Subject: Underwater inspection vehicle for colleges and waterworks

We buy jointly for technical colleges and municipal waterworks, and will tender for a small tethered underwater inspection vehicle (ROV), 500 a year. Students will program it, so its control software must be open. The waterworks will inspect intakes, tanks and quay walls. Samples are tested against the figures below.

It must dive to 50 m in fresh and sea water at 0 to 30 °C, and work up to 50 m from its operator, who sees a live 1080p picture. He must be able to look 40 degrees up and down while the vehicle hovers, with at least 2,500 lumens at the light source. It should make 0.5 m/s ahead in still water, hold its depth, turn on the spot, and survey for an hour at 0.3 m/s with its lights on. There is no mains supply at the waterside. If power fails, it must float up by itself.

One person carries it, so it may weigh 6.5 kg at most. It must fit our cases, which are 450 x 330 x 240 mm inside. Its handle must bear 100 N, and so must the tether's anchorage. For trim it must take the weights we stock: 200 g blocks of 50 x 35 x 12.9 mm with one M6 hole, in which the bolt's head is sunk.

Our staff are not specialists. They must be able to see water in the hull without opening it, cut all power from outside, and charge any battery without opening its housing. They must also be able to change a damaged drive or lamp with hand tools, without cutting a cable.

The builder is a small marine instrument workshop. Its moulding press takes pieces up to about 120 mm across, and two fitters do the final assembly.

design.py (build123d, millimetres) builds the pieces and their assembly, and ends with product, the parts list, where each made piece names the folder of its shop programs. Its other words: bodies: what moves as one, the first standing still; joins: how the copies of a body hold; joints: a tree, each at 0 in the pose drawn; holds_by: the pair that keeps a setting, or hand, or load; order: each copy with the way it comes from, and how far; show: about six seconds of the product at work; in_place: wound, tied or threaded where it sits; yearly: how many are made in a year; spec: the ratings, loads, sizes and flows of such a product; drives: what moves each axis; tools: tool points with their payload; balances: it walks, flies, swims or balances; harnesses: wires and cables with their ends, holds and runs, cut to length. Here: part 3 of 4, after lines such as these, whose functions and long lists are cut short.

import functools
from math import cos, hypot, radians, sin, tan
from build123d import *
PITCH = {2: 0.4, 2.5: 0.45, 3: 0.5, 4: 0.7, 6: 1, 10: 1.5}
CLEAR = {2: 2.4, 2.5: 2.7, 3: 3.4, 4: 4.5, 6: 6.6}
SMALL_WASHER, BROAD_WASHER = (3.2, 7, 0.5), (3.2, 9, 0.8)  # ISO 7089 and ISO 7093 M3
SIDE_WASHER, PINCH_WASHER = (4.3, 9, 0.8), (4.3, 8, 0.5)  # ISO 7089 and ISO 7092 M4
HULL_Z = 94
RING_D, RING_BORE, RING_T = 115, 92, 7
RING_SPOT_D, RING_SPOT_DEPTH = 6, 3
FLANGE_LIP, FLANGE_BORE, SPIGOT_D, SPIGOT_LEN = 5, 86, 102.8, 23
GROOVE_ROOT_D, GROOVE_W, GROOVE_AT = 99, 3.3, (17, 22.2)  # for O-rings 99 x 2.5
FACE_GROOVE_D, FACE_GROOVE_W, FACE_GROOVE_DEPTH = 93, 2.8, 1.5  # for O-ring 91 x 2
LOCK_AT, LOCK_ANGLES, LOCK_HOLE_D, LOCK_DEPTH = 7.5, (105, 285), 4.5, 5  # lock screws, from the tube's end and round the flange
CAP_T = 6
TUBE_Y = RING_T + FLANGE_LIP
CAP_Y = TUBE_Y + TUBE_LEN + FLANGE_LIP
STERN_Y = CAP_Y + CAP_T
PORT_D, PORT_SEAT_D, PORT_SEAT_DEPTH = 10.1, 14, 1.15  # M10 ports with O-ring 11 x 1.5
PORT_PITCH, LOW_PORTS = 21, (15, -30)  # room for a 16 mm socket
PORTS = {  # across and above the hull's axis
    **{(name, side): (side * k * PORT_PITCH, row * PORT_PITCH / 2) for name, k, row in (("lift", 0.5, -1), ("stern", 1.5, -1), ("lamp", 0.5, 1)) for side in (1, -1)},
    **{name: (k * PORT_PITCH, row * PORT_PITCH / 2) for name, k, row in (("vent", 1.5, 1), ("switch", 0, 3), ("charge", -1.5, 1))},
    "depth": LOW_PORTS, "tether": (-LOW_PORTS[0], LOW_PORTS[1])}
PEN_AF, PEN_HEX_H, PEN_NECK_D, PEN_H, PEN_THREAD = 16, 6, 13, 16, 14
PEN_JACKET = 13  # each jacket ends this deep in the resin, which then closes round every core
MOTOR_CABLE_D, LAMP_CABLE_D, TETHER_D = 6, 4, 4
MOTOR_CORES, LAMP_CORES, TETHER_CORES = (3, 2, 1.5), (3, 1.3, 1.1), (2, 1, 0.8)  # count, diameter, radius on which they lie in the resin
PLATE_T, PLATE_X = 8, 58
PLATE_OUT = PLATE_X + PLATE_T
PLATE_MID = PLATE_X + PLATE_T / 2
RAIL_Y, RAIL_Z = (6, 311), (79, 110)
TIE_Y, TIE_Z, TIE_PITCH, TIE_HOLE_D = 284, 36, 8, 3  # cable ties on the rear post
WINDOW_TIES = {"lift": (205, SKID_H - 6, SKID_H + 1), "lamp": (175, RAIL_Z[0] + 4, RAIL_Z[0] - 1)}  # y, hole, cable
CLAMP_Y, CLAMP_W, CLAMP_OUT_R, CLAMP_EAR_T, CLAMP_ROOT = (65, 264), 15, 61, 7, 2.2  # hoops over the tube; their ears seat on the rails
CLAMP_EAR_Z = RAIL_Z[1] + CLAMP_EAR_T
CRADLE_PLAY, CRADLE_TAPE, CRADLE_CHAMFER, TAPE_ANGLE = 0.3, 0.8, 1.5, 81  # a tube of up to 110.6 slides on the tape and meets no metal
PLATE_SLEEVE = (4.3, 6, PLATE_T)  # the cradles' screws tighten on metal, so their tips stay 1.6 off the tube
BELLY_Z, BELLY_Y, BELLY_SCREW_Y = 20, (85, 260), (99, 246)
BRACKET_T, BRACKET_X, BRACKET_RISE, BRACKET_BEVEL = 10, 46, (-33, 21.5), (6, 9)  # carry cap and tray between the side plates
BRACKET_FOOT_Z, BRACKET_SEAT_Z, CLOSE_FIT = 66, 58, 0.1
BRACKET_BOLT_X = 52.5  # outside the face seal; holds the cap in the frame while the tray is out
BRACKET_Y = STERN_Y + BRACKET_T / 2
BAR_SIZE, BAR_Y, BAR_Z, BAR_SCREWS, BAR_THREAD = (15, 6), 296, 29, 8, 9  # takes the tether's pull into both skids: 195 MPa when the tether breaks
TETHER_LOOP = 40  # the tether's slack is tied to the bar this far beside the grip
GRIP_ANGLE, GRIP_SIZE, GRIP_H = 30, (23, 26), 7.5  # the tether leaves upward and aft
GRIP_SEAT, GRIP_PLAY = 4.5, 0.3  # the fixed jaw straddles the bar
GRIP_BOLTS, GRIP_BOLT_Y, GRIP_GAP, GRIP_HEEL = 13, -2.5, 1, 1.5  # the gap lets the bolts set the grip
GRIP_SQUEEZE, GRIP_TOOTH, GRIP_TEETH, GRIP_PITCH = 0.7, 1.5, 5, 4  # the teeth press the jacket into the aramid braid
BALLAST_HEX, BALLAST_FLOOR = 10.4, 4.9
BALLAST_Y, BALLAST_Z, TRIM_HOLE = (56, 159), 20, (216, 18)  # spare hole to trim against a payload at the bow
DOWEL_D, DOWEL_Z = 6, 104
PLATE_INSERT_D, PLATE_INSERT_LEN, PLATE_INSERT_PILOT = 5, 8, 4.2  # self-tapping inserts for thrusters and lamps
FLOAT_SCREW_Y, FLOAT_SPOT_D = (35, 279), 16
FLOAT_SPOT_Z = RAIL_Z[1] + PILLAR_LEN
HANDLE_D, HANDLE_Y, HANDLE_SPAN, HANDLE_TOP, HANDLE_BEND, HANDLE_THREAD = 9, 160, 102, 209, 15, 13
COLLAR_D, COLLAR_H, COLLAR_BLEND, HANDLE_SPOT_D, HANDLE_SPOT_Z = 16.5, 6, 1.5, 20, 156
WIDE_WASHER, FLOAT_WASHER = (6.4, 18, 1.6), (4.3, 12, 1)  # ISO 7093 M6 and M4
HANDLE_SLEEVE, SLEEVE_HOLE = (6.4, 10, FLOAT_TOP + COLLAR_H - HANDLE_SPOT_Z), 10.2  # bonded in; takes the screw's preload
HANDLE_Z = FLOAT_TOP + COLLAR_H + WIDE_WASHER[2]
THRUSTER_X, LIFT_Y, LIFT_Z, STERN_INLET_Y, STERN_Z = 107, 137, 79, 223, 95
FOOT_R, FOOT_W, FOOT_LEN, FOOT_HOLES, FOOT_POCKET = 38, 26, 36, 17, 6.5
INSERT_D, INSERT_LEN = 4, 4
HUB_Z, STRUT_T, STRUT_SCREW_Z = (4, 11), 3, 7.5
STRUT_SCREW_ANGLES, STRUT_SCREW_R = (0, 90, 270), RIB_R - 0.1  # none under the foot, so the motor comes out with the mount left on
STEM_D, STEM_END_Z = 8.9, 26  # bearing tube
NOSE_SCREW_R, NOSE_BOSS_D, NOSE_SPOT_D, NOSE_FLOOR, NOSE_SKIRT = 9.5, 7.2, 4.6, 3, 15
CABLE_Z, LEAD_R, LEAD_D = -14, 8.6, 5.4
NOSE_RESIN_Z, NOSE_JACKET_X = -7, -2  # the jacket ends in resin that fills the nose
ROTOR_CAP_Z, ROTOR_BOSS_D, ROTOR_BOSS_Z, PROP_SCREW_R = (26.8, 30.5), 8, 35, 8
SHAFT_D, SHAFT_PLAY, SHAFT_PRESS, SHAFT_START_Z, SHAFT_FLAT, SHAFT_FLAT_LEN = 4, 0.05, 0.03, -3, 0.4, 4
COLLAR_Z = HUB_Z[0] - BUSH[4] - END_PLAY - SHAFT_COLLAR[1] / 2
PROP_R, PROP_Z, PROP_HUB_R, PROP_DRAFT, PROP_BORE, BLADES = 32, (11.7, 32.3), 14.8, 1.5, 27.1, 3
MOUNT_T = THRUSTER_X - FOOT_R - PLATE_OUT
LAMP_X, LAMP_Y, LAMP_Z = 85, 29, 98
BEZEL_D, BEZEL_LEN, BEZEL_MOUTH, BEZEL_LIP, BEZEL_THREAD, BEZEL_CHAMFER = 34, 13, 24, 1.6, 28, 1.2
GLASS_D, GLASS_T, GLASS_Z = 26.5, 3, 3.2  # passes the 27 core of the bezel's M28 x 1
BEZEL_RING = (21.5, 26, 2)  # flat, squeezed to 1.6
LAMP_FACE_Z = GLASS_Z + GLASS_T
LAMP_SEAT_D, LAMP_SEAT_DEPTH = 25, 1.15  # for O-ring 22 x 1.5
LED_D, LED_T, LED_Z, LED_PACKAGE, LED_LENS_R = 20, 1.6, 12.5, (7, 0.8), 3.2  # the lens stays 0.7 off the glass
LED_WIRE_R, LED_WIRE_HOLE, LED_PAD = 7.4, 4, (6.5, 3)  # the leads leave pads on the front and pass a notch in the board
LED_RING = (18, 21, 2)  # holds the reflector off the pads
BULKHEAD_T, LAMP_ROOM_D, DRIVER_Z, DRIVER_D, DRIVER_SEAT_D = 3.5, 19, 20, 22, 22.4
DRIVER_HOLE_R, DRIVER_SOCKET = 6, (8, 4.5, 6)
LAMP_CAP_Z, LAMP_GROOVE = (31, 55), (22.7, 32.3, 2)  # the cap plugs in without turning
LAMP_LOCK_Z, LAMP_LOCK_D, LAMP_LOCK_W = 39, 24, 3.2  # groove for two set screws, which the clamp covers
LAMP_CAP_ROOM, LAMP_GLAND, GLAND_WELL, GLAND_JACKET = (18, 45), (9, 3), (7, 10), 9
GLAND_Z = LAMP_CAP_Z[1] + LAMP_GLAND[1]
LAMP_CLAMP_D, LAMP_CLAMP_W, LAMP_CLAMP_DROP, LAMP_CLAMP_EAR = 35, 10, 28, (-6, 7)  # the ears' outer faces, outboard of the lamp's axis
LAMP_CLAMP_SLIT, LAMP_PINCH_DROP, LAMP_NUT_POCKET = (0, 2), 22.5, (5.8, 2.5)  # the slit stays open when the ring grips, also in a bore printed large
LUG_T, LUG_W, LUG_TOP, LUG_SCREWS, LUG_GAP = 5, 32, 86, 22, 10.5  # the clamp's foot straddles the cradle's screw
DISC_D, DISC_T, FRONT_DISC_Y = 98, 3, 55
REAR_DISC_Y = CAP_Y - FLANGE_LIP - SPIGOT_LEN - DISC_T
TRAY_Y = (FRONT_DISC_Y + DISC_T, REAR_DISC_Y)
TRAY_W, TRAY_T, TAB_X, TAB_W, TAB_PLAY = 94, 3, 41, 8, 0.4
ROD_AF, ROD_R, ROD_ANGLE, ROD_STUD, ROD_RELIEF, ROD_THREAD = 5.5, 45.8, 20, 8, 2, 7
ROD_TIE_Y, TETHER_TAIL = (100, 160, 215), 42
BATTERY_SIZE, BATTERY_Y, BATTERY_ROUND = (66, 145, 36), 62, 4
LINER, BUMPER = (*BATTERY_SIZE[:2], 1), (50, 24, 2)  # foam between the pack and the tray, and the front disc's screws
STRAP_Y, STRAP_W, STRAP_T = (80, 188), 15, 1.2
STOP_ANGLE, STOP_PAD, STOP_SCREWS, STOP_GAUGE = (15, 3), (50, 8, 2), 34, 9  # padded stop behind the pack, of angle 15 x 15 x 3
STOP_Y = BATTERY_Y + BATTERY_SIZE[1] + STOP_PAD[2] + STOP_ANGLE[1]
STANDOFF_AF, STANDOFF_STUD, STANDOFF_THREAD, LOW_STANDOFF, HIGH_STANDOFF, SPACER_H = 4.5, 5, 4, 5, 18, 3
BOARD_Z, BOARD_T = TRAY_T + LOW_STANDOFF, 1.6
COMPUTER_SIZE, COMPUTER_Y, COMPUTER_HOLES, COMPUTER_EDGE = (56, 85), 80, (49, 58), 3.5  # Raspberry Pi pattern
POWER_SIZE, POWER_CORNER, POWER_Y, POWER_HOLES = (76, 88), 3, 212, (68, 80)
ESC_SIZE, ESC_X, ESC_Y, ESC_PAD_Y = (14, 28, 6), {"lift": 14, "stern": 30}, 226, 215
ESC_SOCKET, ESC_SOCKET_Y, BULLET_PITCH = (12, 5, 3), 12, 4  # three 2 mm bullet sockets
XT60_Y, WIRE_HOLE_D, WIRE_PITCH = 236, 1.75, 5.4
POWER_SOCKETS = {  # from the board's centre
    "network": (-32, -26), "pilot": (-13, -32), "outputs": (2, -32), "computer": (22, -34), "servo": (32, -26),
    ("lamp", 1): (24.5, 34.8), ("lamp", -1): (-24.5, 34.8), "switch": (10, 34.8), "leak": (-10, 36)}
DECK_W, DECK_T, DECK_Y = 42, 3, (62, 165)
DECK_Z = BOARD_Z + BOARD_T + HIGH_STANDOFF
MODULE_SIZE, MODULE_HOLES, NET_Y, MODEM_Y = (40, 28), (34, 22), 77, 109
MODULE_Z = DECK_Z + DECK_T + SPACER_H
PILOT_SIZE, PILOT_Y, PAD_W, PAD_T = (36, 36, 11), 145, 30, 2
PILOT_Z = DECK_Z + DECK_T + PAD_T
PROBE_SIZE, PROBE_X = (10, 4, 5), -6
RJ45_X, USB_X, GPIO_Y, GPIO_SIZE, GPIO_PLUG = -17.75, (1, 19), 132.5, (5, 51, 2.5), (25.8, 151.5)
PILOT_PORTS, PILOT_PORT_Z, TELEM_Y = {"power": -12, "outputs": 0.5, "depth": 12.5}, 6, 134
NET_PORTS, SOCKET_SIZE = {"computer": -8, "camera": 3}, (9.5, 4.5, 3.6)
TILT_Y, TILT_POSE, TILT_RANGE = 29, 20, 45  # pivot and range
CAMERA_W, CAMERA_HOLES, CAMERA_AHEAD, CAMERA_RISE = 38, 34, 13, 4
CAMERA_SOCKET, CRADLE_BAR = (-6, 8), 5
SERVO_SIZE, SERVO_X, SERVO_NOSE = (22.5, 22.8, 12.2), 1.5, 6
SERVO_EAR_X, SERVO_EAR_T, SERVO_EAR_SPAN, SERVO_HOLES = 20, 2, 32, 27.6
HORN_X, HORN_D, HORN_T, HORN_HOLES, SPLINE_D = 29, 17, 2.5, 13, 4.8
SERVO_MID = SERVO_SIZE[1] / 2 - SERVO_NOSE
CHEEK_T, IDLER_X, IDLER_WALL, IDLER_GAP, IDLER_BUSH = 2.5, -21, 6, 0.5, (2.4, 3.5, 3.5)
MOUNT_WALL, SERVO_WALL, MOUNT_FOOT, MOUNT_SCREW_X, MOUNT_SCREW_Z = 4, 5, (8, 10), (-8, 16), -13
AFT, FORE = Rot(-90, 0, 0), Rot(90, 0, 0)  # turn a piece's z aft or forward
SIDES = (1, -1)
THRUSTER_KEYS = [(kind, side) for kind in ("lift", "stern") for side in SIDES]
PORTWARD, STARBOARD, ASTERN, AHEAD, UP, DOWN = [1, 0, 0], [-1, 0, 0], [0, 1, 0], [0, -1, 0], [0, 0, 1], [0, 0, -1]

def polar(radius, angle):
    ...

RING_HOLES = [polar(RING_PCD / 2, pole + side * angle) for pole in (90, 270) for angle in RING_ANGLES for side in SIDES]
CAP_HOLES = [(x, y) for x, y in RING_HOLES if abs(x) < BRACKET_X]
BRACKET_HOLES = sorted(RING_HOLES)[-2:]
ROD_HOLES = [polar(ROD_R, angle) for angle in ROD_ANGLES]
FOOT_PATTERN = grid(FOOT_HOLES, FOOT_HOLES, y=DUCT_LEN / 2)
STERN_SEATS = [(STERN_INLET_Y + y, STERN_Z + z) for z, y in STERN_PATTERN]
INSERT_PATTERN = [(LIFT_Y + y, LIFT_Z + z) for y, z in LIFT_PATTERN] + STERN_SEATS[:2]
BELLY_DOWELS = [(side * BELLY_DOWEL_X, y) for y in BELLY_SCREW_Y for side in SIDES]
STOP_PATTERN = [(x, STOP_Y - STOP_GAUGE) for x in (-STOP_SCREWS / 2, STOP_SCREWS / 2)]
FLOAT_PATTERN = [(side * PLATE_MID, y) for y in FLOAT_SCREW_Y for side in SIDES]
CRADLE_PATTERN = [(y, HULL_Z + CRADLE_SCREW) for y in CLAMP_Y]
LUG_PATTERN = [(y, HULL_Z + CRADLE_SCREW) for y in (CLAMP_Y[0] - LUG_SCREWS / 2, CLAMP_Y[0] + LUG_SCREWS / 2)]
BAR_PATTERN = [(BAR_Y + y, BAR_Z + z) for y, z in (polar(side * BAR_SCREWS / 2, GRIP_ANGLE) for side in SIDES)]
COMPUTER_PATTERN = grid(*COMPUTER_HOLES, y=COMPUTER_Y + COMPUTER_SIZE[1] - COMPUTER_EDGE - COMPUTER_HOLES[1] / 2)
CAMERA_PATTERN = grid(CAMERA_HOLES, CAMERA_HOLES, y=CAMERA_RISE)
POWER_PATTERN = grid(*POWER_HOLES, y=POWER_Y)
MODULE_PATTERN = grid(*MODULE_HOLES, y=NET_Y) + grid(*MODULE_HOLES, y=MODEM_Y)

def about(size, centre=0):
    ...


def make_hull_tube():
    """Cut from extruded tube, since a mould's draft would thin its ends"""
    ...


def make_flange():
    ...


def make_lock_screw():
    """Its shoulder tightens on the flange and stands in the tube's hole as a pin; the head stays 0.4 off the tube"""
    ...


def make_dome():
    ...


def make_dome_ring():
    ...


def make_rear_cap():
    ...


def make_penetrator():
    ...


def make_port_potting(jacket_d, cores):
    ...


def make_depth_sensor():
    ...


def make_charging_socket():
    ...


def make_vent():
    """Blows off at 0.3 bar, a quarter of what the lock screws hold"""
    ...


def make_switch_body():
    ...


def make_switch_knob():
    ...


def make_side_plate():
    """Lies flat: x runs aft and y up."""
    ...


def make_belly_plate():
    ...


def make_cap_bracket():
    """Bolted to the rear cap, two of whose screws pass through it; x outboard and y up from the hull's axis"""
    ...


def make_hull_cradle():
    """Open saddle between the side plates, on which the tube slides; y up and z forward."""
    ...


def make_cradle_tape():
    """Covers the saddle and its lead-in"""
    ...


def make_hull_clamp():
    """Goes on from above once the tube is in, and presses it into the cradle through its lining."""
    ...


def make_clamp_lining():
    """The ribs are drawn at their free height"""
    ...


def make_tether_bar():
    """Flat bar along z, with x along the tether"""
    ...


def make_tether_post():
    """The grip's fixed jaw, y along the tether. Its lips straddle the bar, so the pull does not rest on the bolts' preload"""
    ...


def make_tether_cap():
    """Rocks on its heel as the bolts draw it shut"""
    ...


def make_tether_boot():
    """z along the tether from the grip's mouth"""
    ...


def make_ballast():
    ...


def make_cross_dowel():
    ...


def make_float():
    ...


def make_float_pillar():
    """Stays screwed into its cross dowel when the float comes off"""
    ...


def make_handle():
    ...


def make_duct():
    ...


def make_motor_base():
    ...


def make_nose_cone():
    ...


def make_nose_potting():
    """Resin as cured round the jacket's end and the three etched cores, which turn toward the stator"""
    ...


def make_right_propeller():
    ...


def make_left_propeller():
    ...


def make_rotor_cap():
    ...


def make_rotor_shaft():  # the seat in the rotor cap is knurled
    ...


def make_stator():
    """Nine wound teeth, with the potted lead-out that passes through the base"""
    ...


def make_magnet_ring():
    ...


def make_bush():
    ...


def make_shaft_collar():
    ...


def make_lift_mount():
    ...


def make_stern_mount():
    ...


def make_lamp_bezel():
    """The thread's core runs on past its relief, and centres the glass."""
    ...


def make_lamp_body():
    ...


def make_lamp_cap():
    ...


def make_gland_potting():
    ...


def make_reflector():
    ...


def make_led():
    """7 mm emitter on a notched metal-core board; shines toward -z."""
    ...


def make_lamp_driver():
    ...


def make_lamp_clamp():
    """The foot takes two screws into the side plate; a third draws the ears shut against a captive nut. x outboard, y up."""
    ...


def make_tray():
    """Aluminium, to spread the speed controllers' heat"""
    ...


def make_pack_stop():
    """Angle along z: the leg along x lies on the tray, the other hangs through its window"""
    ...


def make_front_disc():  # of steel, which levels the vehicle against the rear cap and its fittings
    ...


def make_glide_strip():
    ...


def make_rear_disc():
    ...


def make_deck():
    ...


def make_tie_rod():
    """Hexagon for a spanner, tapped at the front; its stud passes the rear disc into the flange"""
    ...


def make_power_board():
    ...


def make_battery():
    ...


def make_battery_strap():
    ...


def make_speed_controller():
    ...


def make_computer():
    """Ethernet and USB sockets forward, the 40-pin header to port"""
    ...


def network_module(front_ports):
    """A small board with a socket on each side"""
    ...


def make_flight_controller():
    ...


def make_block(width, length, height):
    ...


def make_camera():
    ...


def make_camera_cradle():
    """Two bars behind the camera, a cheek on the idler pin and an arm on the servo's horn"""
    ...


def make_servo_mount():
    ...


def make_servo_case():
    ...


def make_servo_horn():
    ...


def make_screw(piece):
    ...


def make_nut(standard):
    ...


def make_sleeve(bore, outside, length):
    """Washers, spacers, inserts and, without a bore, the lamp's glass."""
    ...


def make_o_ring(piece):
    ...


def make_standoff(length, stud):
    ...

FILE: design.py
# ================================================================ places
def facing(point, way):
    """A place whose z points that way."""
    return Plane(origin=point, z_dir=way).location


def outboard(side, x, y, z):
    """A place on that side whose z points outboard and whose y points up."""
    return Plane(origin=(side * x, y, z), x_dir=(0, side, 0), z_dir=(side, 0, 0)).location


def spot(place, *point):
    return [round(v, 3) for v in (place * Pos(*point)).position]


def way(place, *direction):
    return [round(v, 4) for v in (place * Pos(*direction)).position - place.position]


def copies(piece, places):
    return [place * piece for place in places]


def within(places, *offsets):
    return [place * offset for place in places for offset in offsets]


FLIP = Rot(180, 0, 0)
HULL = Pos(0, 0, HULL_Z)
FLANGES = [Pos(0, RING_T, HULL_Z) * AFT, Pos(0, CAP_Y, HULL_Z) * FORE]
PORT_PLACES = {key: Pos(x, STERN_Y, HULL_Z + z) * AFT * Rot(0, 0, 30) for key, (x, z) in PORTS.items()}
CABLE_KEYS = [*THRUSTER_KEYS, "tether", ("lamp", 1), ("lamp", -1)]
CABLE_PORTS = [PORT_PLACES[key] for key in CABLE_KEYS]
LIFT_DUCTS = [Pos(side * THRUSTER_X, LIFT_Y, LIFT_Z) * Rot(0, 0, 90 - 90 * side) for side in SIDES]
STERN_AXES = [Pos(side * THRUSTER_X, STERN_INLET_Y, STERN_Z) * AFT for side in SIDES]
STERN_DUCTS = [place * Rot(0, 0, 90 - 90 * side) for place, side in zip(STERN_AXES, SIDES)]
DUCTS = LIFT_DUCTS + STERN_DUCTS
MOTORS = LIFT_DUCTS + within(STERN_AXES, Rot(0, 0, -90))  # the lift motors' cables leave inboard, the stern motors' downward
FEET = within(DUCTS, outboard(-1, FOOT_R, 0, 0))
LAMPS = [Pos(side * LAMP_X, LAMP_Y, LAMP_Z) * AFT for side in SIDES]
LAMP_CLAMPS = [Pos(side * LAMP_X, CLAMP_Y[0], LAMP_Z) * Rot(0, 0, 90 - 90 * side) * FORE for side in SIDES]
LAMP_NUT = Pos(LAMP_CLAMP_EAR[0] + LAMP_NUT_POCKET[1], -LAMP_PINCH_DROP) * Rot(0, -90, 0)
LAMP_SEATS = within(LAMP_CLAMPS, facing((LAMP_CLAMP_EAR[1], -LAMP_PINCH_DROP, 0), PORTWARD))
LUG_SEATS = [outboard(side, PLATE_OUT + LUG_T, y, z) for y, z in LUG_PATTERN for side in SIDES]
CLAMPS = [Pos(0, y, HULL_Z) * FORE for y in CLAMP_Y]
PINCH_SEATS = [Pos(side * PLATE_MID, y, CLAMP_EAR_Z) for y in CLAMP_Y for side in SIDES]
SIDE_SEATS = [outboard(side, PLATE_OUT, y, z) for y, z in (*CRADLE_PATTERN, (BRACKET_Y, BRACKET_FOOT_Z)) for side in SIDES]
BAR_SEATS = [outboard(side, PLATE_OUT, y, z) for y, z in BAR_PATTERN for side in SIDES]
BRACKET_SEATS = [Pos(side * BRACKET_BOLT_X, STERN_Y + BRACKET_T, HULL_Z) * AFT for side in SIDES]
LOCKS = within(FLANGES, *[Rot(0, 0, angle) * outboard(1, SPIGOT_D / 2, 0, FLANGE_LIP + LOCK_AT) for angle in LOCK_ANGLES])
BALLASTS = [outboard(side, PLATE_OUT, y, BALLAST_Z) for y in BALLAST_Y for side in SIDES]
PIVOT = Pos(0, TILT_Y, HULL_Z)
CAMERA = PIVOT * Rot(TILT_POSE, 0, 0)
IDLER = PIVOT * facing((IDLER_X + CHEEK_T + IDLER_GAP, 0, 0), STARBOARD)
PACK = Pos(0, BATTERY_Y, HULL_Z - LINER[2])
BAR = Pos(0, BAR_Y, BAR_Z) * Rot(GRIP_ANGLE, 0, 0)
GRIP = BAR * Pos(0, -GRIP_BOLT_Y, -GRIP_SEAT - BAR_SIZE[1] / 2)
BRACKETS = [Pos(0, BRACKET_Y, HULL_Z) * Rot(0, 0, 90 - 90 * side) * FORE for side in SIDES]
FRONT_DISC = Pos(0, TRAY_Y[0], HULL_Z) * FORE
HANDLE_FEET = [Pos(0, y, 0) for y in about(HANDLE_SPAN, HANDLE_Y)]
POTTING = Pos(0, 0, PEN_H)
PROBE_Z = HULL_Z - DISC_D / 2 + 2

if __name__ == "__main__":
    assembly = Compound(children=[
        Pos(0, TUBE_Y, HULL_Z) * AFT * make_hull_tube(),  # Hull tube-1
        *copies(make_flange(), FLANGES),  # Flange
        *copies(make_o_ring("Flange seal"), within(FLANGES, *[Pos(0, 0, z + GROOVE_W / 2) for z in GROOVE_AT])),  # Flange seal
        *copies(make_o_ring("Face seal"), within(FLANGES, Pos(0, 0, FACE_GROOVE_DEPTH / 2))),  # Face seal
        *copies(make_lock_screw(), LOCKS),  # Lock screw
        Pos(0, RING_T, HULL_Z) * FORE * make_dome(),  # Dome-1
        HULL * AFT * make_dome_ring(),  # Dome ring-1
        *copies(make_screw("Ring screw"), [Pos(x, RING_SPOT_DEPTH, HULL_Z + z) * FORE for x, z in RING_HOLES]),  # Ring screw
        Pos(0, CAP_Y, HULL_Z) * AFT * make_rear_cap(),  # Rear cap-1
        *copies(make_screw("Cap screw"), [Pos(x, STERN_Y, HULL_Z + z) * AFT for x, z in CAP_HOLES]),  # Cap screw
        *copies(make_cap_bracket(), BRACKETS),  # Cap bracket
        *copies(make_screw("Bracket screw"), [Pos(side * x, STERN_Y + BRACKET_T, HULL_Z + z) * AFT for x, z in BRACKET_HOLES for side in SIDES]),  # Bracket screw
        *copies(make_sleeve(*SIDE_WASHER), BRACKET_SEATS),  # Bracket washer
        *copies(make_screw("Bracket bolt"), within(BRACKET_SEATS, Pos(0, 0, SIDE_WASHER[2]))),  # Bracket bolt
        *copies(make_penetrator(), CABLE_PORTS),  # Penetrator
        *copies(make_port_potting(MOTOR_CABLE_D, MOTOR_CORES), within(CABLE_PORTS[:4], POTTING)),  # Cable potting
        PORT_PLACES["tether"] * POTTING * make_port_potting(TETHER_D, TETHER_CORES),  # Tether potting-1
        *copies(make_port_potting(LAMP_CABLE_D, LAMP_CORES), within(CABLE_PORTS[5:], POTTING)),  # Lamp cable potting
        PORT_PLACES["depth"] * make_depth_sensor(),  # Depth sensor-1
        PORT_PLACES["vent"] * make_vent(),  # Vent-1
        PORT_PLACES["charge"] * make_charging_socket(),  # Charging socket-1
        PORT_PLACES["switch"] * make_switch_body(),  # Power switch-1
        PORT_PLACES["switch"] * make_switch_knob(),  # Switch knob-1
        *copies(make_o_ring("Port seal"), within(PORT_PLACES.values(), Pos(0, 0, -PORT_SEAT_DEPTH / 2))),  # Port seal
        *copies(make_nut("ISO4035 M10"), within(PORT_PLACES.values(), Pos(0, 0, -CAP_T) * FLIP)),  # Port nut
        *copies(make_side_plate(), [outboard(1, x, 0, 0) for x in (PLATE_X, -PLATE_OUT)]),  # Side plate
        Pos(0, 0, BELLY_Z) * make_belly_plate(),  # Belly plate-1
        *copies(make_screw("Belly screw"), [outboard(side, PLATE_OUT, y, BELLY_Z + PLATE_T / 2) for y in BELLY_SCREW_Y for side in SIDES]),  # Belly screw
        *copies(make_hull_cradle(), CLAMPS),  # Hull cradle
        *copies(make_cradle_tape(), within(CLAMPS, Pos(0, CRADLE_PLAY))),  # Cradle tape
        *copies(make_hull_clamp(), CLAMPS),  # Hull clamp
        *copies(make_clamp_lining(), CLAMPS),  # Clamp lining
        *copies(make_sleeve(*PINCH_WASHER), PINCH_SEATS),  # Pinch washer
        *copies(make_screw("Pinch screw"), within(PINCH_SEATS, Pos(0, 0, PINCH_WASHER[2]))),  # Pinch screw
        *copies(make_sleeve(*PLATE_SLEEVE), within(SIDE_SEATS[:4], FLIP)),  # Plate sleeve
        *copies(make_sleeve(*SIDE_WASHER), SIDE_SEATS),  # Side washer
        *copies(make_screw("Side screw"), within(SIDE_SEATS, Pos(0, 0, SIDE_WASHER[2]))),  # Side screw
        *copies(make_ballast(), BALLASTS),  # Ballast
        *copies(make_screw("Ballast bolt"), within(BALLASTS, Pos(0, 0, BALLAST_FLOOR))),  # Ballast bolt
        *copies(make_nut("ISO7040 M6"), within(BALLASTS, Pos(0, 0, -PLATE_T) * FLIP)),  # Ballast nut
        BAR * outboard(1, 0, 0, 0) * make_tether_bar(),  # Tether bar-1
        *copies(make_sleeve(*SMALL_WASHER), BAR_SEATS),  # Bar washer
        *copies(make_screw("Bar screw"), within(BAR_SEATS, Pos(0, 0, SMALL_WASHER[2]))),  # Bar screw
        GRIP * make_tether_post(),  # Tether post-1
        GRIP * make_tether_cap(),  # Tether cap-1
        GRIP * Pos(0, GRIP_SIZE[1] / 2, 0) * AFT * make_tether_boot(),  # Tether boot-1
        *copies(make_sleeve(*BROAD_WASHER), [GRIP * Pos(x, GRIP_BOLT_Y, -GRIP_H) * FLIP for x in about(GRIP_BOLTS)]),  # Tether washer
        *copies(make_screw("Tether bolt"), [GRIP * Pos(x, GRIP_BOLT_Y, -GRIP_H - BROAD_WASHER[2]) * FLIP for x in about(GRIP_BOLTS)]),  # Tether bolt
        Pos(0, 0, 0) * make_float(),  # Float-1
        *copies(make_float_pillar(), [Pos(x, y, RAIL_Z[1]) for x, y in FLOAT_PATTERN]),  # Float pillar
        *copies(make_sleeve(*FLOAT_WASHER), [Pos(x, y, FLOAT_SPOT_Z) for x, y in FLOAT_PATTERN]),  # Float washer
        *copies(make_screw("Float screw"), [Pos(x, y, FLOAT_SPOT_Z + FLOAT_WASHER[2]) for x, y in FLOAT_PATTERN]),  # Float screw
        *copies(make_cross_dowel(), [outboard(side, PLATE_MID, y, DOWEL_Z) for y in FLOAT_SCREW_Y for side in SIDES]),  # Cross dowel
        *copies(make_cross_dowel(), [Pos(x, y, BELLY_Z + PLATE_T / 2) * Rot(0, 0, 90) * FLIP for x, y in BELLY_DOWELS]),  # Cross dowel
        *copies(make_cross_dowel(), [outboard(side, PLATE_MID, y, DOWEL_Z) for y in CLAMP_Y for side in SIDES]),  # Cross dowel
        *copies(make_sleeve(3, PLATE_INSERT_D, -PLATE_INSERT_LEN), [outboard(side, PLATE_OUT, y, z) for y, z in INSERT_PATTERN + LUG_PATTERN for side in SIDES]),  # Plate insert
        *copies(make_sleeve(*HANDLE_SLEEVE), within(HANDLE_FEET, Pos(0, 0, HANDLE_SPOT_Z))),  # Handle sleeve
        Pos(0, HANDLE_Y, HANDLE_Z) * make_handle(),  # Handle-1
        *copies(make_sleeve(*WIDE_WASHER), within([Pos(0, 0, z - WIDE_WASHER[2]) for z in (HANDLE_Z, HANDLE_SPOT_Z)], *HANDLE_FEET)),  # Handle washer
        *copies(make_screw("Handle screw"), within(HANDLE_FEET, Pos(0, 0, HANDLE_SPOT_Z - WIDE_WASHER[2]) * FLIP)),  # Handle screw
        *copies(make_duct(), DUCTS),  # Duct
        *copies(make_sleeve(3, INSERT_D, -INSERT_LEN), within(FEET, *[Pos(x, y, 0) for x, y in FOOT_PATTERN])),  # Foot insert
        *copies(make_lift_mount(), FEET[:2]),  # Lift mount
        *copies(make_stern_mount(), FEET[2:]),  # Stern mount
        *copies(make_screw("Foot screw"), within(FEET, *[Pos(x, y, MOUNT_T) for x, y in FOOT_PATTERN])),  # Foot screw
        *copies(make_screw("Thruster screw"), [outboard(side, PLATE_OUT + MOUNT_T, y, z) for y, z in INSERT_PATTERN for side in SIDES]),  # Thruster screw

        *copies(make_screw("Stern screw"), [outboard(side, PLATE_OUT + MOUNT_T, y, z) for y, z in STERN_SEATS[2:] for side in SIDES]),  # Stern screw
        *copies(make_motor_base(), MOTORS),  # Motor base
        *copies(make_screw("Strut screw"), within(DUCTS, *[Rot(0, 0, a) * outboard(1, STRUT_SCREW_R, 0, STRUT_SCREW_Z) for a in STRUT_SCREW_ANGLES])),  # Strut screw
        *copies(make_stator(), MOTORS),  # Stator
        *copies(make_bush(), within(MOTORS, Pos(0, 0, STEM_END_Z), Pos(0, 0, HUB_Z[0]) * FLIP)),  # Sleeve bearing
        *copies(make_magnet_ring(), MOTORS),  # Magnet ring
        *copies(make_rotor_cap(), MOTORS),  # Rotor cap
        *copies(make_rotor_shaft(), MOTORS),  # Rotor shaft
        *copies(make_shaft_collar(), within(MOTORS, Pos(0, 0, COLLAR_Z))),  # Shaft collar
        *copies(make_screw("Collar screw"), within(MOTORS, outboard(1, SHAFT_D / 2 - SHAFT_FLAT + 3, 0, COLLAR_Z))),  # Collar screw
        *copies(make_right_propeller(), MOTORS[1::2]),  # Right propeller
        *copies(make_left_propeller(), MOTORS[::2]),  # Left propeller
        *copies(make_screw("Propeller screw"), within(MOTORS, *[Pos(0, y, PROP_Z[1]) for y in about(2 * PROP_SCREW_R)])),  # Propeller screw
        *copies(make_nose_cone(), MOTORS),  # Nose cone
        *copies(make_nose_potting(), MOTORS),  # Nose potting
        *copies(make_screw("Nose screw"), within(MOTORS, *[Pos(0, y, HUB_Z[0] - NOSE_FLOOR) * FLIP for y in about(2 * NOSE_SCREW_R)])),  # Nose screw
        *copies(make_lamp_body(), LAMPS),  # Lamp body
        *copies(make_lamp_bezel(), LAMPS),  # Lamp bezel
        *copies(make_lamp_cap(), LAMPS),  # Lamp cap
        *copies(make_screw("Lamp lock screw"), within(LAMPS, *[facing((0, side * (LAMP_LOCK_D / 2 + 3), LAMP_LOCK_Z), (0, side, 0)) for side in SIDES])),  # Lamp lock screw
        *copies(make_gland_potting(), within(LAMPS, Pos(0, 0, GLAND_Z))),  # Gland potting
        *copies(make_reflector(), LAMPS),  # Reflector
        *copies(make_led(), within(LAMPS, Pos(0, 0, LED_Z))),  # Lamp LED
        *copies(make_sleeve(*LED_RING), within(LAMPS, Pos(0, 0, LED_Z - LED_T) * FLIP)),  # Insulating ring
        *copies(make_sleeve(LED_WIRE_HOLE - 1, LED_WIRE_HOLE, BULKHEAD_T + 1), within(LAMPS, Pos(0, LED_WIRE_R, LED_Z))),  # Wire grommet
        *copies(make_lamp_driver(), within(LAMPS, Pos(0, 0, DRIVER_Z))),  # Lamp driver
        *copies(make_sleeve(0, GLASS_D, GLASS_T), within(LAMPS, Pos(0, 0, GLASS_Z))),  # Lamp glass
        *copies(make_sleeve(*BEZEL_RING), within(LAMPS, Pos(0, 0, (BEZEL_LIP + GLASS_Z - BEZEL_RING[2]) / 2))),  # Bezel ring
        *copies(make_o_ring("Lamp seal"), within(LAMPS, Pos(0, 0, LAMP_FACE_Z + LAMP_SEAT_DEPTH / 2), Pos(0, 0, LAMP_GROOVE[1] + LAMP_GROOVE[2] / 2))),  # Lamp seal
        *copies(make_lamp_clamp(), LAMP_CLAMPS),  # Lamp clamp
        *copies(make_sleeve(*BROAD_WASHER), LUG_SEATS),  # Lug washer
        *copies(make_screw("Lug screw"), within(LUG_SEATS, Pos(0, 0, BROAD_WASHER[2]))),  # Lug screw
        *copies(make_nut("ISO10511 M3"), within(LAMP_CLAMPS, LAMP_NUT)),  # Lamp nut
        *copies(make_sleeve(*BROAD_WASHER), LAMP_SEATS),  # Lamp washer
        *copies(make_screw("Lamp screw"), within(LAMP_SEATS, Pos(0, 0, BROAD_WASHER[2]))),  # Lamp screw
        HULL * make_tray(),  # Tray-1
        FRONT_DISC * make_front_disc(),  # Front disc-1
        *copies(make_glide_strip(), [FRONT_DISC, FRONT_DISC * Rot(0, 0, 180)]),  # Glide strip
        Pos(0, REAR_DISC_Y + DISC_T, HULL_Z) * FORE * make_rear_disc(),  # Rear disc-1
        *copies(make_tie_rod(), [Pos(x, TRAY_Y[0], HULL_Z + z) * AFT for x, z in ROD_HOLES]),  # Tie rod
        *copies(make_screw("Disc screw"), [Pos(x, FRONT_DISC_Y, HULL_Z + z) * FORE for x, z in ROD_HOLES]),  # Disc screw
        PACK * make_battery(),  # Battery-1
        PACK * Pos(0, BATTERY_SIZE[1] / 2, 0) * make_block(*LINER),  # Foam liner-1
        PACK * Pos(0, 0, -BATTERY_SIZE[2] / 2) * FORE * make_block(*BUMPER),  # Foam bumper-1
        Plane((0, STOP_Y, HULL_Z + TRAY_T + STOP_ANGLE[1]), x_dir=AHEAD, z_dir=PORTWARD).location * make_pack_stop(),  # Pack stop-1
        *copies(make_screw("Stop screw"), [HULL * Pos(x, y, TRAY_T + STOP_ANGLE[1]) for x, y in STOP_PATTERN]),  # Stop screw
        PACK * Pos(0, BATTERY_SIZE[1], -STOP_PAD[1] / 2) * AFT * make_block(*STOP_PAD),  # Stop pad-1
        *copies(make_battery_strap(), [Pos(0, y, HULL_Z) for y in STRAP_Y]),  # Battery strap
        *copies(make_speed_controller(), [Pos(side * ESC_X[kind], ESC_Y, HULL_Z) for kind, side in THRUSTER_KEYS]),  # Speed controller
        *copies(make_standoff(LOW_STANDOFF, TRAY_T), [HULL * Pos(x, y, TRAY_T) for x, y in COMPUTER_PATTERN + POWER_PATTERN]),  # Low standoff
        HULL * Pos(0, POWER_Y, BOARD_Z) * make_power_board(),  # Power board-1
        *copies(make_screw("Board screw"), [HULL * Pos(x, y, BOARD_Z + BOARD_T) for x, y in POWER_PATTERN]),  # Board screw
        HULL * Pos(0, 0, BOARD_Z) * make_computer(),  # Computer-1
        *copies(make_standoff(HIGH_STANDOFF, STANDOFF_STUD), [HULL * Pos(x, y, BOARD_Z + BOARD_T) for x, y in COMPUTER_PATTERN]),  # High standoff
        HULL * Pos(0, 0, DECK_Z) * make_deck(),  # Deck-1
        *copies(make_screw("Deck screw"), [HULL * Pos(x, y, DECK_Z + DECK_T) for x, y in COMPUTER_PATTERN]),  # Deck screw
        *copies(make_sleeve(CLEAR[2.5], 5, SPACER_H), [HULL * Pos(x, y, DECK_Z + DECK_T) for x, y in MODULE_PATTERN]),  # Module spacer
        HULL * Pos(0, NET_Y, MODULE_Z) * network_module(NET_PORTS.values()),  # Ethernet hub-1
        HULL * Pos(0, MODEM_Y, MODULE_Z) * network_module(()),  # Modem-1
        *copies(make_screw("Module screw"), [HULL * Pos(x, y, MODULE_Z + BOARD_T) for x, y in MODULE_PATTERN]),  # Module screw
        HULL * Pos(0, PILOT_Y, PILOT_Z - PAD_T) * make_block(PAD_W, PAD_W, PAD_T),  # Damping pad-1
        HULL * Pos(0, PILOT_Y, PILOT_Z) * make_flight_controller(),  # Flight controller-1
        Pos(PROBE_X, REAR_DISC_Y - PROBE_SIZE[1] / 2, PROBE_Z) * make_block(*PROBE_SIZE),  # Leak probe-1
        PIVOT * make_servo_mount(),  # Servo mount-1
        *copies(make_screw("Mount screw"), [Pos(x, TRAY_Y[0], HULL_Z + MOUNT_SCREW_Z) * AFT for x in MOUNT_SCREW_X]),  # Mount screw
        PIVOT * make_servo_case(),  # Tilt servo-1
        *copies(make_screw("Servo screw"), [PIVOT * facing((SERVO_EAR_X, y, 0), (-1, 0, 0)) for y in about(SERVO_HOLES, SERVO_MID)]),  # Servo screw
        IDLER * make_sleeve(*IDLER_BUSH),  # Idler bush-1
        IDLER * Pos(0, 0, IDLER_BUSH[2]) * make_screw("Idler screw"),  # Idler screw-1
        CAMERA * make_servo_horn(),  # Servo horn-1
        CAMERA * make_camera_cradle(),  # Camera cradle-1
        *copies(make_screw("Horn screw"), [CAMERA * outboard(1, HORN_X + HORN_T + CHEEK_T, 0, z) for z in about(HORN_HOLES)]),  # Horn screw
        CAMERA * make_camera(),  # Camera-1
        *copies(make_screw("Camera screw"), [CAMERA * Pos(x, -CAMERA_AHEAD, z) * FORE for x, z in CAMERA_PATTERN]),  # Camera screw
    ])


# ================================================================ wiring
# Supply: battery 14.8 V - XT60 - 40 A fuse - main switch - shunt - four speed controllers (a 16 A fuse each), the lamps (3 A fuse) and the 5 V converter (2 A fuse).
# Each speed controller has its own shunt and limits its motor, whatever the pack's voltage: 13 A (29 N) for 10 s, then 6 A (13 N); the root mean square over a minute stays at 6 A.
# So a stator loses 10 W without end, and a burst warms it by 45 K at most. The flight controller reads the main shunt and holds the sum to 29 A.
# Each branch is sized for the peak: feed AWG16 silicone (21 A), bullets (20 A), cores (15.6 A); its fuse runs at 38%. A fault opens that fuse alone, and control stays alive.
# The motor cable's PTFE cores are sodium-etched, so that the resin bonds to them. Their bullets pass port and nut, and the small plugs give up their contacts, so no lead is cut to change a unit.
# The pack charges outside the hull, or in place through the socket in the rear cap, beside which the relief valve lets gas out.
# Control: tether - modem - Ethernet hub - computer and camera; computer - UART - flight controller - PWM to thrusters, lamps and tilt servo.
# Stop: the rotary switch cuts all power; the flight controller sets the thrusters to neutral when disarmed, on loss of link or on a leak.
def inside(x, y, rise):
    return [x, y, HULL_Z + rise]


def end(copy, by, at, out, row=PORTWARD, **more):
    return {"on": copy, "by": by, "at": list(at), "out": out, "row": row, **more}


def on_board(reference, **more):
    return {"board": "Power board-1", "ref": reference, **more}


def over_socket(name, ahead, rise):
    x, y = POWER_SOCKETS[name]
    return inside(x, POWER_Y + y - ahead, rise)


def rod_tie(side, y, along):
    x, rise = polar(ROD_R - 1.3, ROD_ANGLE + 5.5)
    return {"tie": "Tie rod-1" if side > 0 else "Tie rod-4", "at": inside(side * x, y, rise), "along": along}


def plate_ties(kind, side, cable_d):
    places = {"post": (TIE_Y, TIE_Z + (list(CABLE_WAYS).index(kind) + 0.5) * TIE_PITCH), **({"window": WINDOW_TIES[kind][::2]} if kind in WINDOW_TIES else {})}
    return {name: {"tie": f"Side plate-{SIDES.index(side) + 1}", "at": [side * (PLATE_X - cable_d / 2 - 0.2), *place], "along": ASTERN, "after": HULL_JOINED} for name, place in places.items()}


def to_cap(kind, side):
    return [*([side * step[0], *step[1:]] if isinstance(step, tuple) else step for step in CABLE_WAYS[kind]), "port", PEN_JACKET / 2, "cap"]


def penetrator_copy(port):
    return f"Penetrator-{CABLE_KEYS.index(port) + 1}"


def potted(port, potting):
    return {"by": potting, "at": spot(PORT_PLACES[port], 0, 0, PEN_H - PEN_JACKET / 2), "along": AHEAD, "after": penetrator_copy(port)}


def stripped(port):
    return {"by": "strip", "at": spot(PORT_PLACES[port], 0, 0, PEN_H - PEN_JACKET), "along": AHEAD}


def pilot_port(name, pins):
    return end("Flight controller-1", f"JST GH {pins}", inside(PILOT_PORTS[name], PILOT_Y + PILOT_SIZE[1] / 2, PILOT_Z + PILOT_PORT_Z), ASTERN)


def hub_port(name, pins):
    return end("Ethernet hub-1", f"PicoBlade {pins}", inside(NET_PORTS[name], NET_Y - MODULE_SIZE[1] / 2, MODULE_PORT_Z), AHEAD, keyed="by length")


def side_port(copy, side, y, pins):
    return end(copy, f"PicoBlade {pins}", inside(side * MODULE_SIZE[0] / 2, y, MODULE_PORT_Z), [side, 0, 0], ASTERN, keyed="by length")


def wires(first, second, size, nets):
    """Pin to pin: net, colour, amps."""
    return [[net, f"{first}.{pin}", f"{second}.{pin}", f"{size} {colour}", amps] for pin, (net, colour, amps) in enumerate(nets, 1)]


def cable(kind, d, first, second, nets):
    return [{"kind": kind, "d": d, "from": first, "to": second, "cores": [[net, str(pin), str(pin), colour, amps] for pin, (net, colour, amps) in enumerate(nets, 1)]}]


def lead(name, after, first, second, size, nets, *run, holds=None, cover=None):
    return {"name": name, "after": after, "ends": {"a": first, "b": second}, "holds": holds or {},
            "runs": [{"via": ["a", *run, "b"], **({"cover": cover} if cover else {})}], "wires": wires("a", "b", size, nets)}


def thruster_cable(n, kind, side):
    motor, phases = MOTORS[n - 1], [(f"{phase}{n}", colour, THRUSTER_AMPS) for phase, colour in zip("UVW", ("blue", "green", "white"))]
    length, *loop = PHASE_LOOPS[kind]
    return {
        "name": f"Thruster cable {n}", "after": f"Nose cone-{n}",
        "ends": {"motor": end(f"Stator-{n}", "lead", spot(motor, LEAD_R, 0, HUB_Z[0]), way(motor, 0, 0, -1), way(motor, 0, 1, 0), pitch=MOTOR_CORES[1], after=f"Stator-{n}"),
                 "nose": {"by": "strip", "at": spot(motor, NOSE_JACKET_X, 0, CABLE_Z), "along": way(motor, -1, 0, 0)}, "cap": stripped((kind, side)),
                 "esc": end(f"Speed controller-{n}", "bullet", inside(side * ESC_X[kind], ESC_Y + ESC_SOCKET_Y, -ESC_SIZE[2] - ESC_SOCKET[2]), DOWN, pitch=BULLET_PITCH, amps=20, after=HULL_JOINED, keyed="by numbered sleeves")},
        "holds": {"gland": {"by": f"Nose potting-{n}", "at": spot(motor, NOSE_JACKET_X - PEN_JACKET / 2, 0, CABLE_Z), "along": way(motor, -1, 0, 0)},
                  **plate_ties(kind, side, MOTOR_CABLE_D), "port": potted((kind, side), f"Cable potting-{n}")},
        "runs": [["motor", 25, "nose"], ["nose", PEN_JACKET / 2, "gland", *to_cap(kind, side)], ["cap", length, *[inside(side * x, y, rise) for x, y, rise in loop], "esc"]],
        "wires": wires("motor", "nose", "AWG16 etched PTFE", phases) + wires("cap", "esc", "AWG16 etched PTFE", phases),
        "cables": cable("3x1.35 etched PTFE cores, PUR cable", MOTOR_CABLE_D, "nose", "cap", phases)}


def lamp_cable(n, side):
    lamp, nets = LAMPS[n - 1], [("VLAMP", "red", 0.9), ("DIM", "yellow", 0.01), ("GND", "black", 0.9)]
    coil = [spot(lamp, *polar(DRIVER_HOLE_R, angle), z) for angle, z in ((200, 35), (110, 37), (20, 38))]  # lets the cap be drawn off
    return {
        "name": f"Lamp cable {n}", "after": f"Lamp cap-{n}",
        "ends": {"driver": end(f"Lamp driver-{n}", "JST PH 3", spot(lamp, 0, -DRIVER_HOLE_R, DRIVER_Z + BOARD_T + DRIVER_SOCKET[2]), ASTERN, after=f"Lamp driver-{n}", fitted_in_place=True),
                 "lamp": {"by": "strip", "at": spot(lamp, 0, 0, GLAND_Z - GLAND_JACKET), "along": ASTERN},
                 "cap": stripped(("lamp", side)), "board": on_board(f"J{n + 6}", fitted_in_place=True, after=HULL_JOINED, keyed="by length")},
        "holds": {"gland": {"by": f"Gland potting-{n}", "at": spot(lamp, 0, 0, GLAND_Z - GLAND_JACKET / 2), "along": ASTERN},
                  **plate_ties("lamp", side, LAMP_CABLE_D), "port": potted(("lamp", side), f"Lamp cable potting-{n}")},
        "runs": [["driver", 44, *coil, "lamp"], ["lamp", GLAND_JACKET / 2, "gland", *to_cap("lamp", side)], ["cap", 73, over_socket(("lamp", side), -8, 27), "board"]],
        "wires": wires("driver", "lamp", "0.22 mm2", nets) + wires("cap", "board", "0.22 mm2", nets), "cables": cable("3x0.22 PUR cable", LAMP_CABLE_D, "lamp", "cap", nets)}


def led_lead(n, lamp):
    over = LED_Z - LED_T - LED_RING[2] / 2
    return lead(f"LED lead {n}", f"Lamp driver-{n}", end(f"Lamp LED-{n}", "solder", spot(lamp, *LED_PAD, over + 0.4), way(lamp, -0.6, 0.8, 0), way(lamp, 0.8, 0.6, 0), pitch=1.6),
                end(f"Lamp driver-{n}", "solder", spot(lamp, DRIVER_HOLE_R, DRIVER_HOLE_R, DRIVER_Z + BOARD_T), ASTERN, UP, pitch=2), "AWG26 PTFE", [("LED+", "red", 1), ("LED-", "black", 1)],
                29, spot(lamp, 2, LED_WIRE_R, over), spot(lamp, 0, LED_WIRE_R, LED_Z + 1), spot(lamp, 0, DRIVER_HOLE_R, DRIVER_Z), spot(lamp, DRIVER_HOLE_R / 2, DRIVER_HOLE_R, DRIVER_Z + 6))


THRUSTER_AMPS, MODULE_PORT_Z = 13, MODULE_Z + BOARD_T + SOCKET_SIZE[2] / 2
HULL_JOINED = "Bracket screw-1"  # the tray is on the cap: the cap's leads are plugged in, and the cables tied down
CABLE_WAYS = {  # on the port side: through the side plate's window to the rear post, then in a loop to the rear cap
    "lift": (107, (72, 141, 59), (57, 165, 50), "window", 80, "post", 121, (50, 315, 46), (31, 338, 64), (14, 327, 81)),
    "stern": (142, (101, 209, 62), (82, 212, 52), (61, 225, 49), (54, 250, 49), "post", 120, (55, 317, 46), (43, 338, 64), (32, 325, 82)),
    "lamp": (130, (83, 100, 86), (78, 104, 69), (66, 118, 62), (54, 145, 69), "window", 115, (54, 240, 59), "post", 140, (55, 317, 57), (44, 343, 78), (20, 338, 99))}
PHASE_LOOPS = {"lift": (97, (11, 268, -16), (12, 257, -34), (14, 244, -39)), "stern": (87, (30, 268, -15), (26, 256, -27), (27, 244, -33))}  # slack to draw the plugs
ETHERNET = [("TX+", "white", 0.02), ("TX-", "orange", 0.02), ("RX+", "grey", 0.02), ("RX-", "green", 0.02)]
POWERED_LINK = [("+5V", "red", 0.4), ("GND", "black", 0.4), *ETHERNET]
TETHER_PAIR = [("LINE A", "blue", 0.05), ("LINE B", "white", 0.05)]
HARNESSES = [
    *[lead(f"Controller lead {n}", "Board screw-1", end(f"Speed controller-{n}", "lead", inside(side * ESC_X[kind], ESC_Y, -ESC_SIZE[2] / 2), AHEAD, pitch=WIRE_PITCH), on_board(f"J{n + 2}", out=DOWN), "silicone",
           [(f"VM{n}", "AWG16 red", THRUSTER_AMPS), (f"M{n}", "AWG26 white", 0.01), ("GND", "AWG16 black", THRUSTER_AMPS)], 19) for n, (kind, side) in enumerate(THRUSTER_KEYS, 1)],
    lead("Battery lead", "Battery strap-1", end("Battery-1", "lead", spot(PACK, 0, BATTERY_SIZE[1], 5 - BATTERY_SIZE[2]), ASTERN, pitch=5), on_board("J1"), "AWG12 silicone",
         [("GND", "black", 29), ("BAT", "red", 29)], 41),
    lead("Pilot power lead", "Deck screw-1", on_board("J9"), pilot_port("power", 6), "AWG28",
         [("+5V", "red", 0.1), ("+5V", "red", 0.1), ("CURRENT", "yellow", 0.01), ("VOLTAGE", "white", 0.01), ("GND", "black", 0.1), ("GND", "black", 0.1)], 35, over_socket("pilot", 3, 34)),
    lead("Pilot output lead", "Deck screw-1", on_board("J10"), pilot_port("outputs", 8), "AWG28",
         [*[(f"M{n}", "white", 0.01) for n in range(1, 5)], ("DIM", "yellow", 0.01), ("TILT", "orange", 0.01), ("LEAK", "blue", 0.01), ("GND", "black", 0.05)], 35, over_socket("outputs", 3, 34)),
    {"name": "Computer lead", "after": "Deck screw-1",
     "ends": {"board": on_board("J11"), "header": end("Computer-1", "Dupont 5", inside(*GPIO_PLUG, BOARD_Z + BOARD_T + GPIO_SIZE[2]), UP, AHEAD),
              "pilot": end("Flight controller-1", "JST GH 6", inside(PILOT_SIZE[0] / 2, TELEM_Y, PILOT_Z + PILOT_PORT_Z), PORTWARD, ASTERN, keyed="by length")},
     "runs": [["board", 50, over_socket("computer", 12, 38), "header"], ["header", 30, inside(27, TELEM_Y + 7, 37), "pilot"]],
     "wires": [["+5V", "board.1", "header.2", "AWG22 red", 0.8], ["GND", "board.2", "header.3", "AWG22 black", 0.8],
               ["TX>RX", "header.4", "pilot.3", "AWG26 yellow"], ["RX>TX", "header.5", "pilot.2", "AWG26 green"]]},
    lead("Modem link", "Deck screw-1", side_port("Ethernet hub-1", 1, NET_Y, 6), side_port("Modem-1", 1, MODEM_Y, 6), "AWG28", POWERED_LINK, 45, inside(30, (NET_Y + MODEM_Y) / 2, 36), cover="twisted"),
    lead("Network power lead", "Disc screw-1", on_board("J13", keyed="by length"), side_port("Ethernet hub-1", -1, NET_Y, 2), "AWG26", [("+5V", "red", 0.85), ("GND", "black", 0.85)],
         40, over_socket("network", 8, 26), "aft", 61, "fore", 40, inside(-31, NET_Y + 3, 34), holds={"aft": rod_tie(-1, ROD_TIE_Y[1], AHEAD), "fore": rod_tie(-1, ROD_TIE_Y[0], AHEAD)}),
    {"name": "Computer link", "after": "Disc screw-1",
     "ends": {"hub": hub_port("computer", 4), "jack": end("Computer-1", "RJ45", inside(RJ45_X, COMPUTER_Y - 2, BOARD_Z + BOARD_T + 7), AHEAD)},
     "runs": [{"via": ["hub", 36, inside(-13, FRONT_DISC_Y - 7, 28), "jack"], "cover": "twisted"}],
     "wires": [[net, f"hub.{k}", f"jack.{pin}", f"AWG28 {colour}", amps] for k, (pin, (net, colour, amps)) in enumerate(zip((1, 2, 3, 6), ETHERNET), 1)]},
    lead("Camera link", "Disc screw-1", hub_port("camera", 6),
         end("Camera-1", "PicoBlade 6", spot(CAMERA, CAMERA_SOCKET[0], BOARD_T - CAMERA_AHEAD + SOCKET_SIZE[1], CAMERA_SOCKET[1]), way(CAMERA, 0, 1, 0), keyed="by length"),
         "AWG30 silicone", POWERED_LINK, 65, inside(1, FRONT_DISC_Y - 6, 30), inside(-3, FRONT_DISC_Y - 8, 13), cover="twisted"),
    lead("Servo lead", "Disc screw-1", end("Tilt servo-1", "lead", spot(PIVOT, SERVO_X + 5, SERVO_MID + SERVO_SIZE[1] / 2, 0), ASTERN, pitch=1), on_board("J12"), "AWG28",
         [("TILT", "orange", 0.01), ("+5V", "red", 0.2), ("GND", "brown", 0.2)], 80, inside(10, FRONT_DISC_Y - 4, 8), inside(22, FRONT_DISC_Y + 4, 15), inside(37, COMPUTER_Y - 3, 19), "fore", 61, "aft", 40,
         over_socket("servo", 8, 26), holds={"fore": rod_tie(1, ROD_TIE_Y[0], ASTERN), "aft": rod_tie(1, ROD_TIE_Y[1], ASTERN)}),
    lead("Switch lead", HULL_JOINED, end("Power switch-1", "lead", spot(PORT_PLACES["switch"], 0, 0, -PEN_THREAD), AHEAD, STARBOARD, pitch=3), on_board("J2", keyed="by length"), "AWG26",
         [("ON", "yellow", 0.01), ("GND", "black", 0.01)], 48, over_socket("switch", -6, 29)),
    lead("Depth sensor lead", HULL_JOINED, end("Depth sensor-1", "lead", spot(PORT_PLACES["depth"], 0, 0, -PEN_THREAD), AHEAD, pitch=1.2), pilot_port("depth", 4), "AWG28",
         [("+5V", "red", 0.01), ("SCL", "green", 0.01), ("SDA", "white", 0.01), ("GND", "black", 0.01)], 83, inside(20, REAR_DISC_Y + 11, -22), inside(21, REAR_DISC_Y + 12, 0), inside(20, REAR_DISC_Y + 17, 26),
         "flange", 106, inside(12, POWER_Y, 38), holds={"flange": {"by": "tape", "on": "Flange-2", "at": spot(FLANGES[1], *polar(FLANGE_BORE / 2 - 1.2, LOCK_ANGLES[0]), SPIGOT_LEN), "along": AHEAD}}, cover="twisted"),
    lead("Charging lead", "Battery strap-1", end("Charging socket-1", "lead", spot(PORT_PLACES["charge"], 0, 0, -PEN_THREAD), AHEAD, pitch=3),
         end("Battery-1", "XT30", spot(PACK, -PORT_PITCH, BATTERY_SIZE[1], 5 - BATTERY_SIZE[2]), ASTERN, fitted_in_place=True), "AWG20 silicone",
         [("CHARGE-", "black", 4), ("CHARGE+", "red", 4)], 103, inside(-27, REAR_DISC_Y + 8, 4), inside(-21, REAR_DISC_Y + 9, -15), inside(-20, REAR_DISC_Y - 2, -30), inside(-21, REAR_DISC_Y - 20, -33)),
    lead("Leak probe lead", "Disc screw-1", end("Leak probe-1", "lead", (PROBE_X, REAR_DISC_Y - PROBE_SIZE[1] / 2, PROBE_Z + PROBE_SIZE[2]), UP, pitch=1.2), on_board("J14"), "AWG28",
         [("PROBE", "white", 0.01), ("WET", "blue", 0.01)], 88, inside(-3, REAR_DISC_Y + 1, -25), inside(-3, REAR_DISC_Y + 4, 0), inside(-4, REAR_DISC_Y + 3, 16), over_socket("leak", -8, 24), cover="twisted"),
    {"name": "Tether", "after": penetrator_copy("tether"),  # 50 m; a slack loop keeps the pull off the potting; drawn to just behind its boot
     "ends": {"surface": {"by": "open", "at": spot(GRIP, 0, TETHER_TAIL, 0), "out": way(GRIP, 0, -1, 0)}, "cap": stripped("tether"),
              "modem": {**side_port("Modem-1", -1, MODEM_Y, 2), "fitted_in_place": True, "after": HULL_JOINED}},
     "holds": {"boot": {"by": "Tether boot-1", "at": spot(GRIP, 0, TETHER_TAIL / 2, 0), "along": way(GRIP, 0, -1, 0), "after": "Tether boot-1"},
               "grip": {"by": "Tether cap-1", "at": spot(GRIP, 0, GRIP_BOLT_Y - 2 * GRIP_PITCH, 0), "along": way(GRIP, 0, -1, 0), "after": "Tether cap-1"}, "port": potted("tether", "Tether potting-1"),
               "bar": {"tie": "Tether bar-1", "at": spot(BAR, -TETHER_LOOP, 0, -(BAR_SIZE[1] + TETHER_D) / 2 - 0.2), "along": way(BAR, 0, 1, 0), "after": "Tether bolt-1"},
               "rod": {**rod_tie(-1, ROD_TIE_Y[2], AHEAD), "after": HULL_JOINED}},
     "runs": [["surface", TETHER_TAIL / 2, "boot", 31.2, "grip", 82, [-5, 277, 10], [-20, 271, 8], [-35, 277, 12], "bar", 92, [-38, 322, 39], [-28, 333, 53], [-17, 324, 63], "port", PEN_JACKET / 2, "cap"],
              {"via": ["cap", 152, inside(-2, REAR_DISC_Y + 11, -20), inside(0, REAR_DISC_Y + 10, 18), inside(-14, REAR_DISC_Y - 6, 35), "rod", 120, inside(-34, DECK_Y[1], 31), inside(-30, MODEM_Y + 8, 36), "modem"], "cover": "twisted"}],
     "wires": wires("cap", "modem", "AWG26", TETHER_PAIR),
     "cables": cable("2x0.14 twisted pair PUR cable with aramid strength member, 1.5 kN, neutrally buoyant", TETHER_D, "surface", "cap", TETHER_PAIR)},
    *[thruster_cable(n, kind, side) for n, (kind, side) in enumerate(THRUSTER_KEYS, 1)],
    *[led_lead(n, lamp) for n, lamp in enumerate(LAMPS, 1)],
    *[lamp_cable(n, side) for n, side in enumerate(SIDES, 1)]]


# ================================================================ product
PROPELLERS = ["port lift", "starboard lift", "port stern", "starboard stern"]
ALUMINIUM, BLACK_ANODISED = "aluminium 6061-T6", "#2a2b2f anodised"
MOTOR = "frameless brushless outrunner motor 2210, 9 teeth and 12 magnets, 500 rpm/V, 14.8 V 13 A, epoxy potted"
SERVO, SWITCH = "micro servo MG90S 5 V 0.2 N m, metal gears, with horn", "sealed rotary switch M10 with detent, 24 V 1 A"


def names(piece, count, first=1, step=1):
    return [f"{piece}-{first + k * step}" for k in range(count)]


def share(piece, count, n):
    """The copies that belong to the n-th of several like units."""
    return names(piece, count, count * (n - 1) + 1)


def put(what, way=None, travel=20):
    return {"put": [what] if isinstance(what, str) else what, **({"from": list(way), "travel": travel} if way else {})}


def pour(potting):
    return {"put": [potting], "in_place": "poured"}


def made(material, finish, *pieces):
    return {piece: {"folder": piece.lower().replace(" ", "_"), "material": material, "finish": finish} for piece in pieces}


def bought(name, material, finish, grams, *threads):
    return {"bought": name, "material": material, "finish": finish, "grams": grams, **({"threads": list(threads)} if threads else {})}


def thread(male, d, start, end, pitch=None):
    start, end = ([0, 0, p] if isinstance(p, (int, float)) else list(p) for p in (start, end))
    return {"male": male, "d": d, "pitch": pitch or PITCH[d], "from": start, "to": end}


def propeller_copy(n):
    return f"{'Left' if n % 2 else 'Right'} propeller-{(n + 1) // 2}"


def mount_copy(n):
    return f"Lift mount-{n}" if n <= 2 else f"Stern mount-{n - 2}"


def thruster_steps(n):
    motor, duct = MOTORS[n - 1], DUCTS[n - 1]
    tail, nose, foot = way(motor, 0, 0, 1), way(motor, 0, 0, -1), way(duct, -1, 0, 0)
    return [
        {"group": f"rotor {n}", "steps": [put(f"Rotor cap-{n}"), put(f"Rotor shaft-{n}", nose, 15), put(f"Magnet ring-{n}", nose, 40)]},
        {"group": f"motor {n}", "steps": [
            put(f"Motor base-{n}"), put(f"Stator-{n}", tail, 30), put(f"Sleeve bearing-{2 * n - 1}", tail), put(f"Sleeve bearing-{2 * n}", nose),
            put(f"@rotor {n}", tail, 40), put(f"Shaft collar-{n}", nose), put(f"Collar screw-{n}", way(motor, 1, 0, 0), 8),
            put(propeller_copy(n), tail, 30), put(share("Propeller screw", 2, n), tail), put(f"Nose cone-{n}", nose), put(share("Nose screw", 2, n), nose, 40),
            pour(f"Nose potting-{n}")]},  # round the cable, nose down, by syringe through the drain
        {"group": f"thruster {n}", "steps": [
            put(f"Duct-{n}"), put(share("Foot insert", 4, n), foot), put(f"@motor {n}", nose, 45),
            *[put(screw, way(duct, *polar(1, angle), 0)) for angle, screw in zip(STRUT_SCREW_ANGLES, share("Strut screw", 3, n))],
            put(mount_copy(n), foot), put(share("Foot screw", 4, n), foot)]}]


def lamp_steps(n):
    side = SIDES[n - 1]
    return [
        {"group": f"lamp clamp {n}", "steps": [put(f"Lamp clamp-{n}"), {"put": [f"Lamp nut-{n}"], "path": [[-4 * side, 0, 0], [0, 0, -20]]}]},
        {"group": f"lamp cap {n}", "steps": [put(f"Lamp cap-{n}"), pour(f"Gland potting-{n}"), put(f"Lamp seal-{2 * n}", AHEAD)]},
        {"group": f"lamp {n}", "steps": [
            put(f"Lamp body-{n}"), put(f"Wire grommet-{n}", ASTERN, 40), put(f"Lamp LED-{n}", AHEAD), put(f"Lamp driver-{n}", ASTERN, 30),
            put(f"@lamp cap {n}", ASTERN), put(f"Lamp lock screw-{2 * n - 1}", DOWN), put(f"Lamp lock screw-{2 * n}", UP), put(f"@lamp clamp {n}", AHEAD, 40),
            put(f"Lamp washer-{n}", [side, 0, 0]), put(f"Lamp screw-{n}", [side, 0, 0]),
            *[put(copy, AHEAD) for copy in (f"Insulating ring-{n}", f"Reflector-{n}", f"Lamp seal-{2 * n - 1}", f"Lamp glass-{n}", f"Bezel ring-{n}", f"Lamp bezel-{n}")]]}]
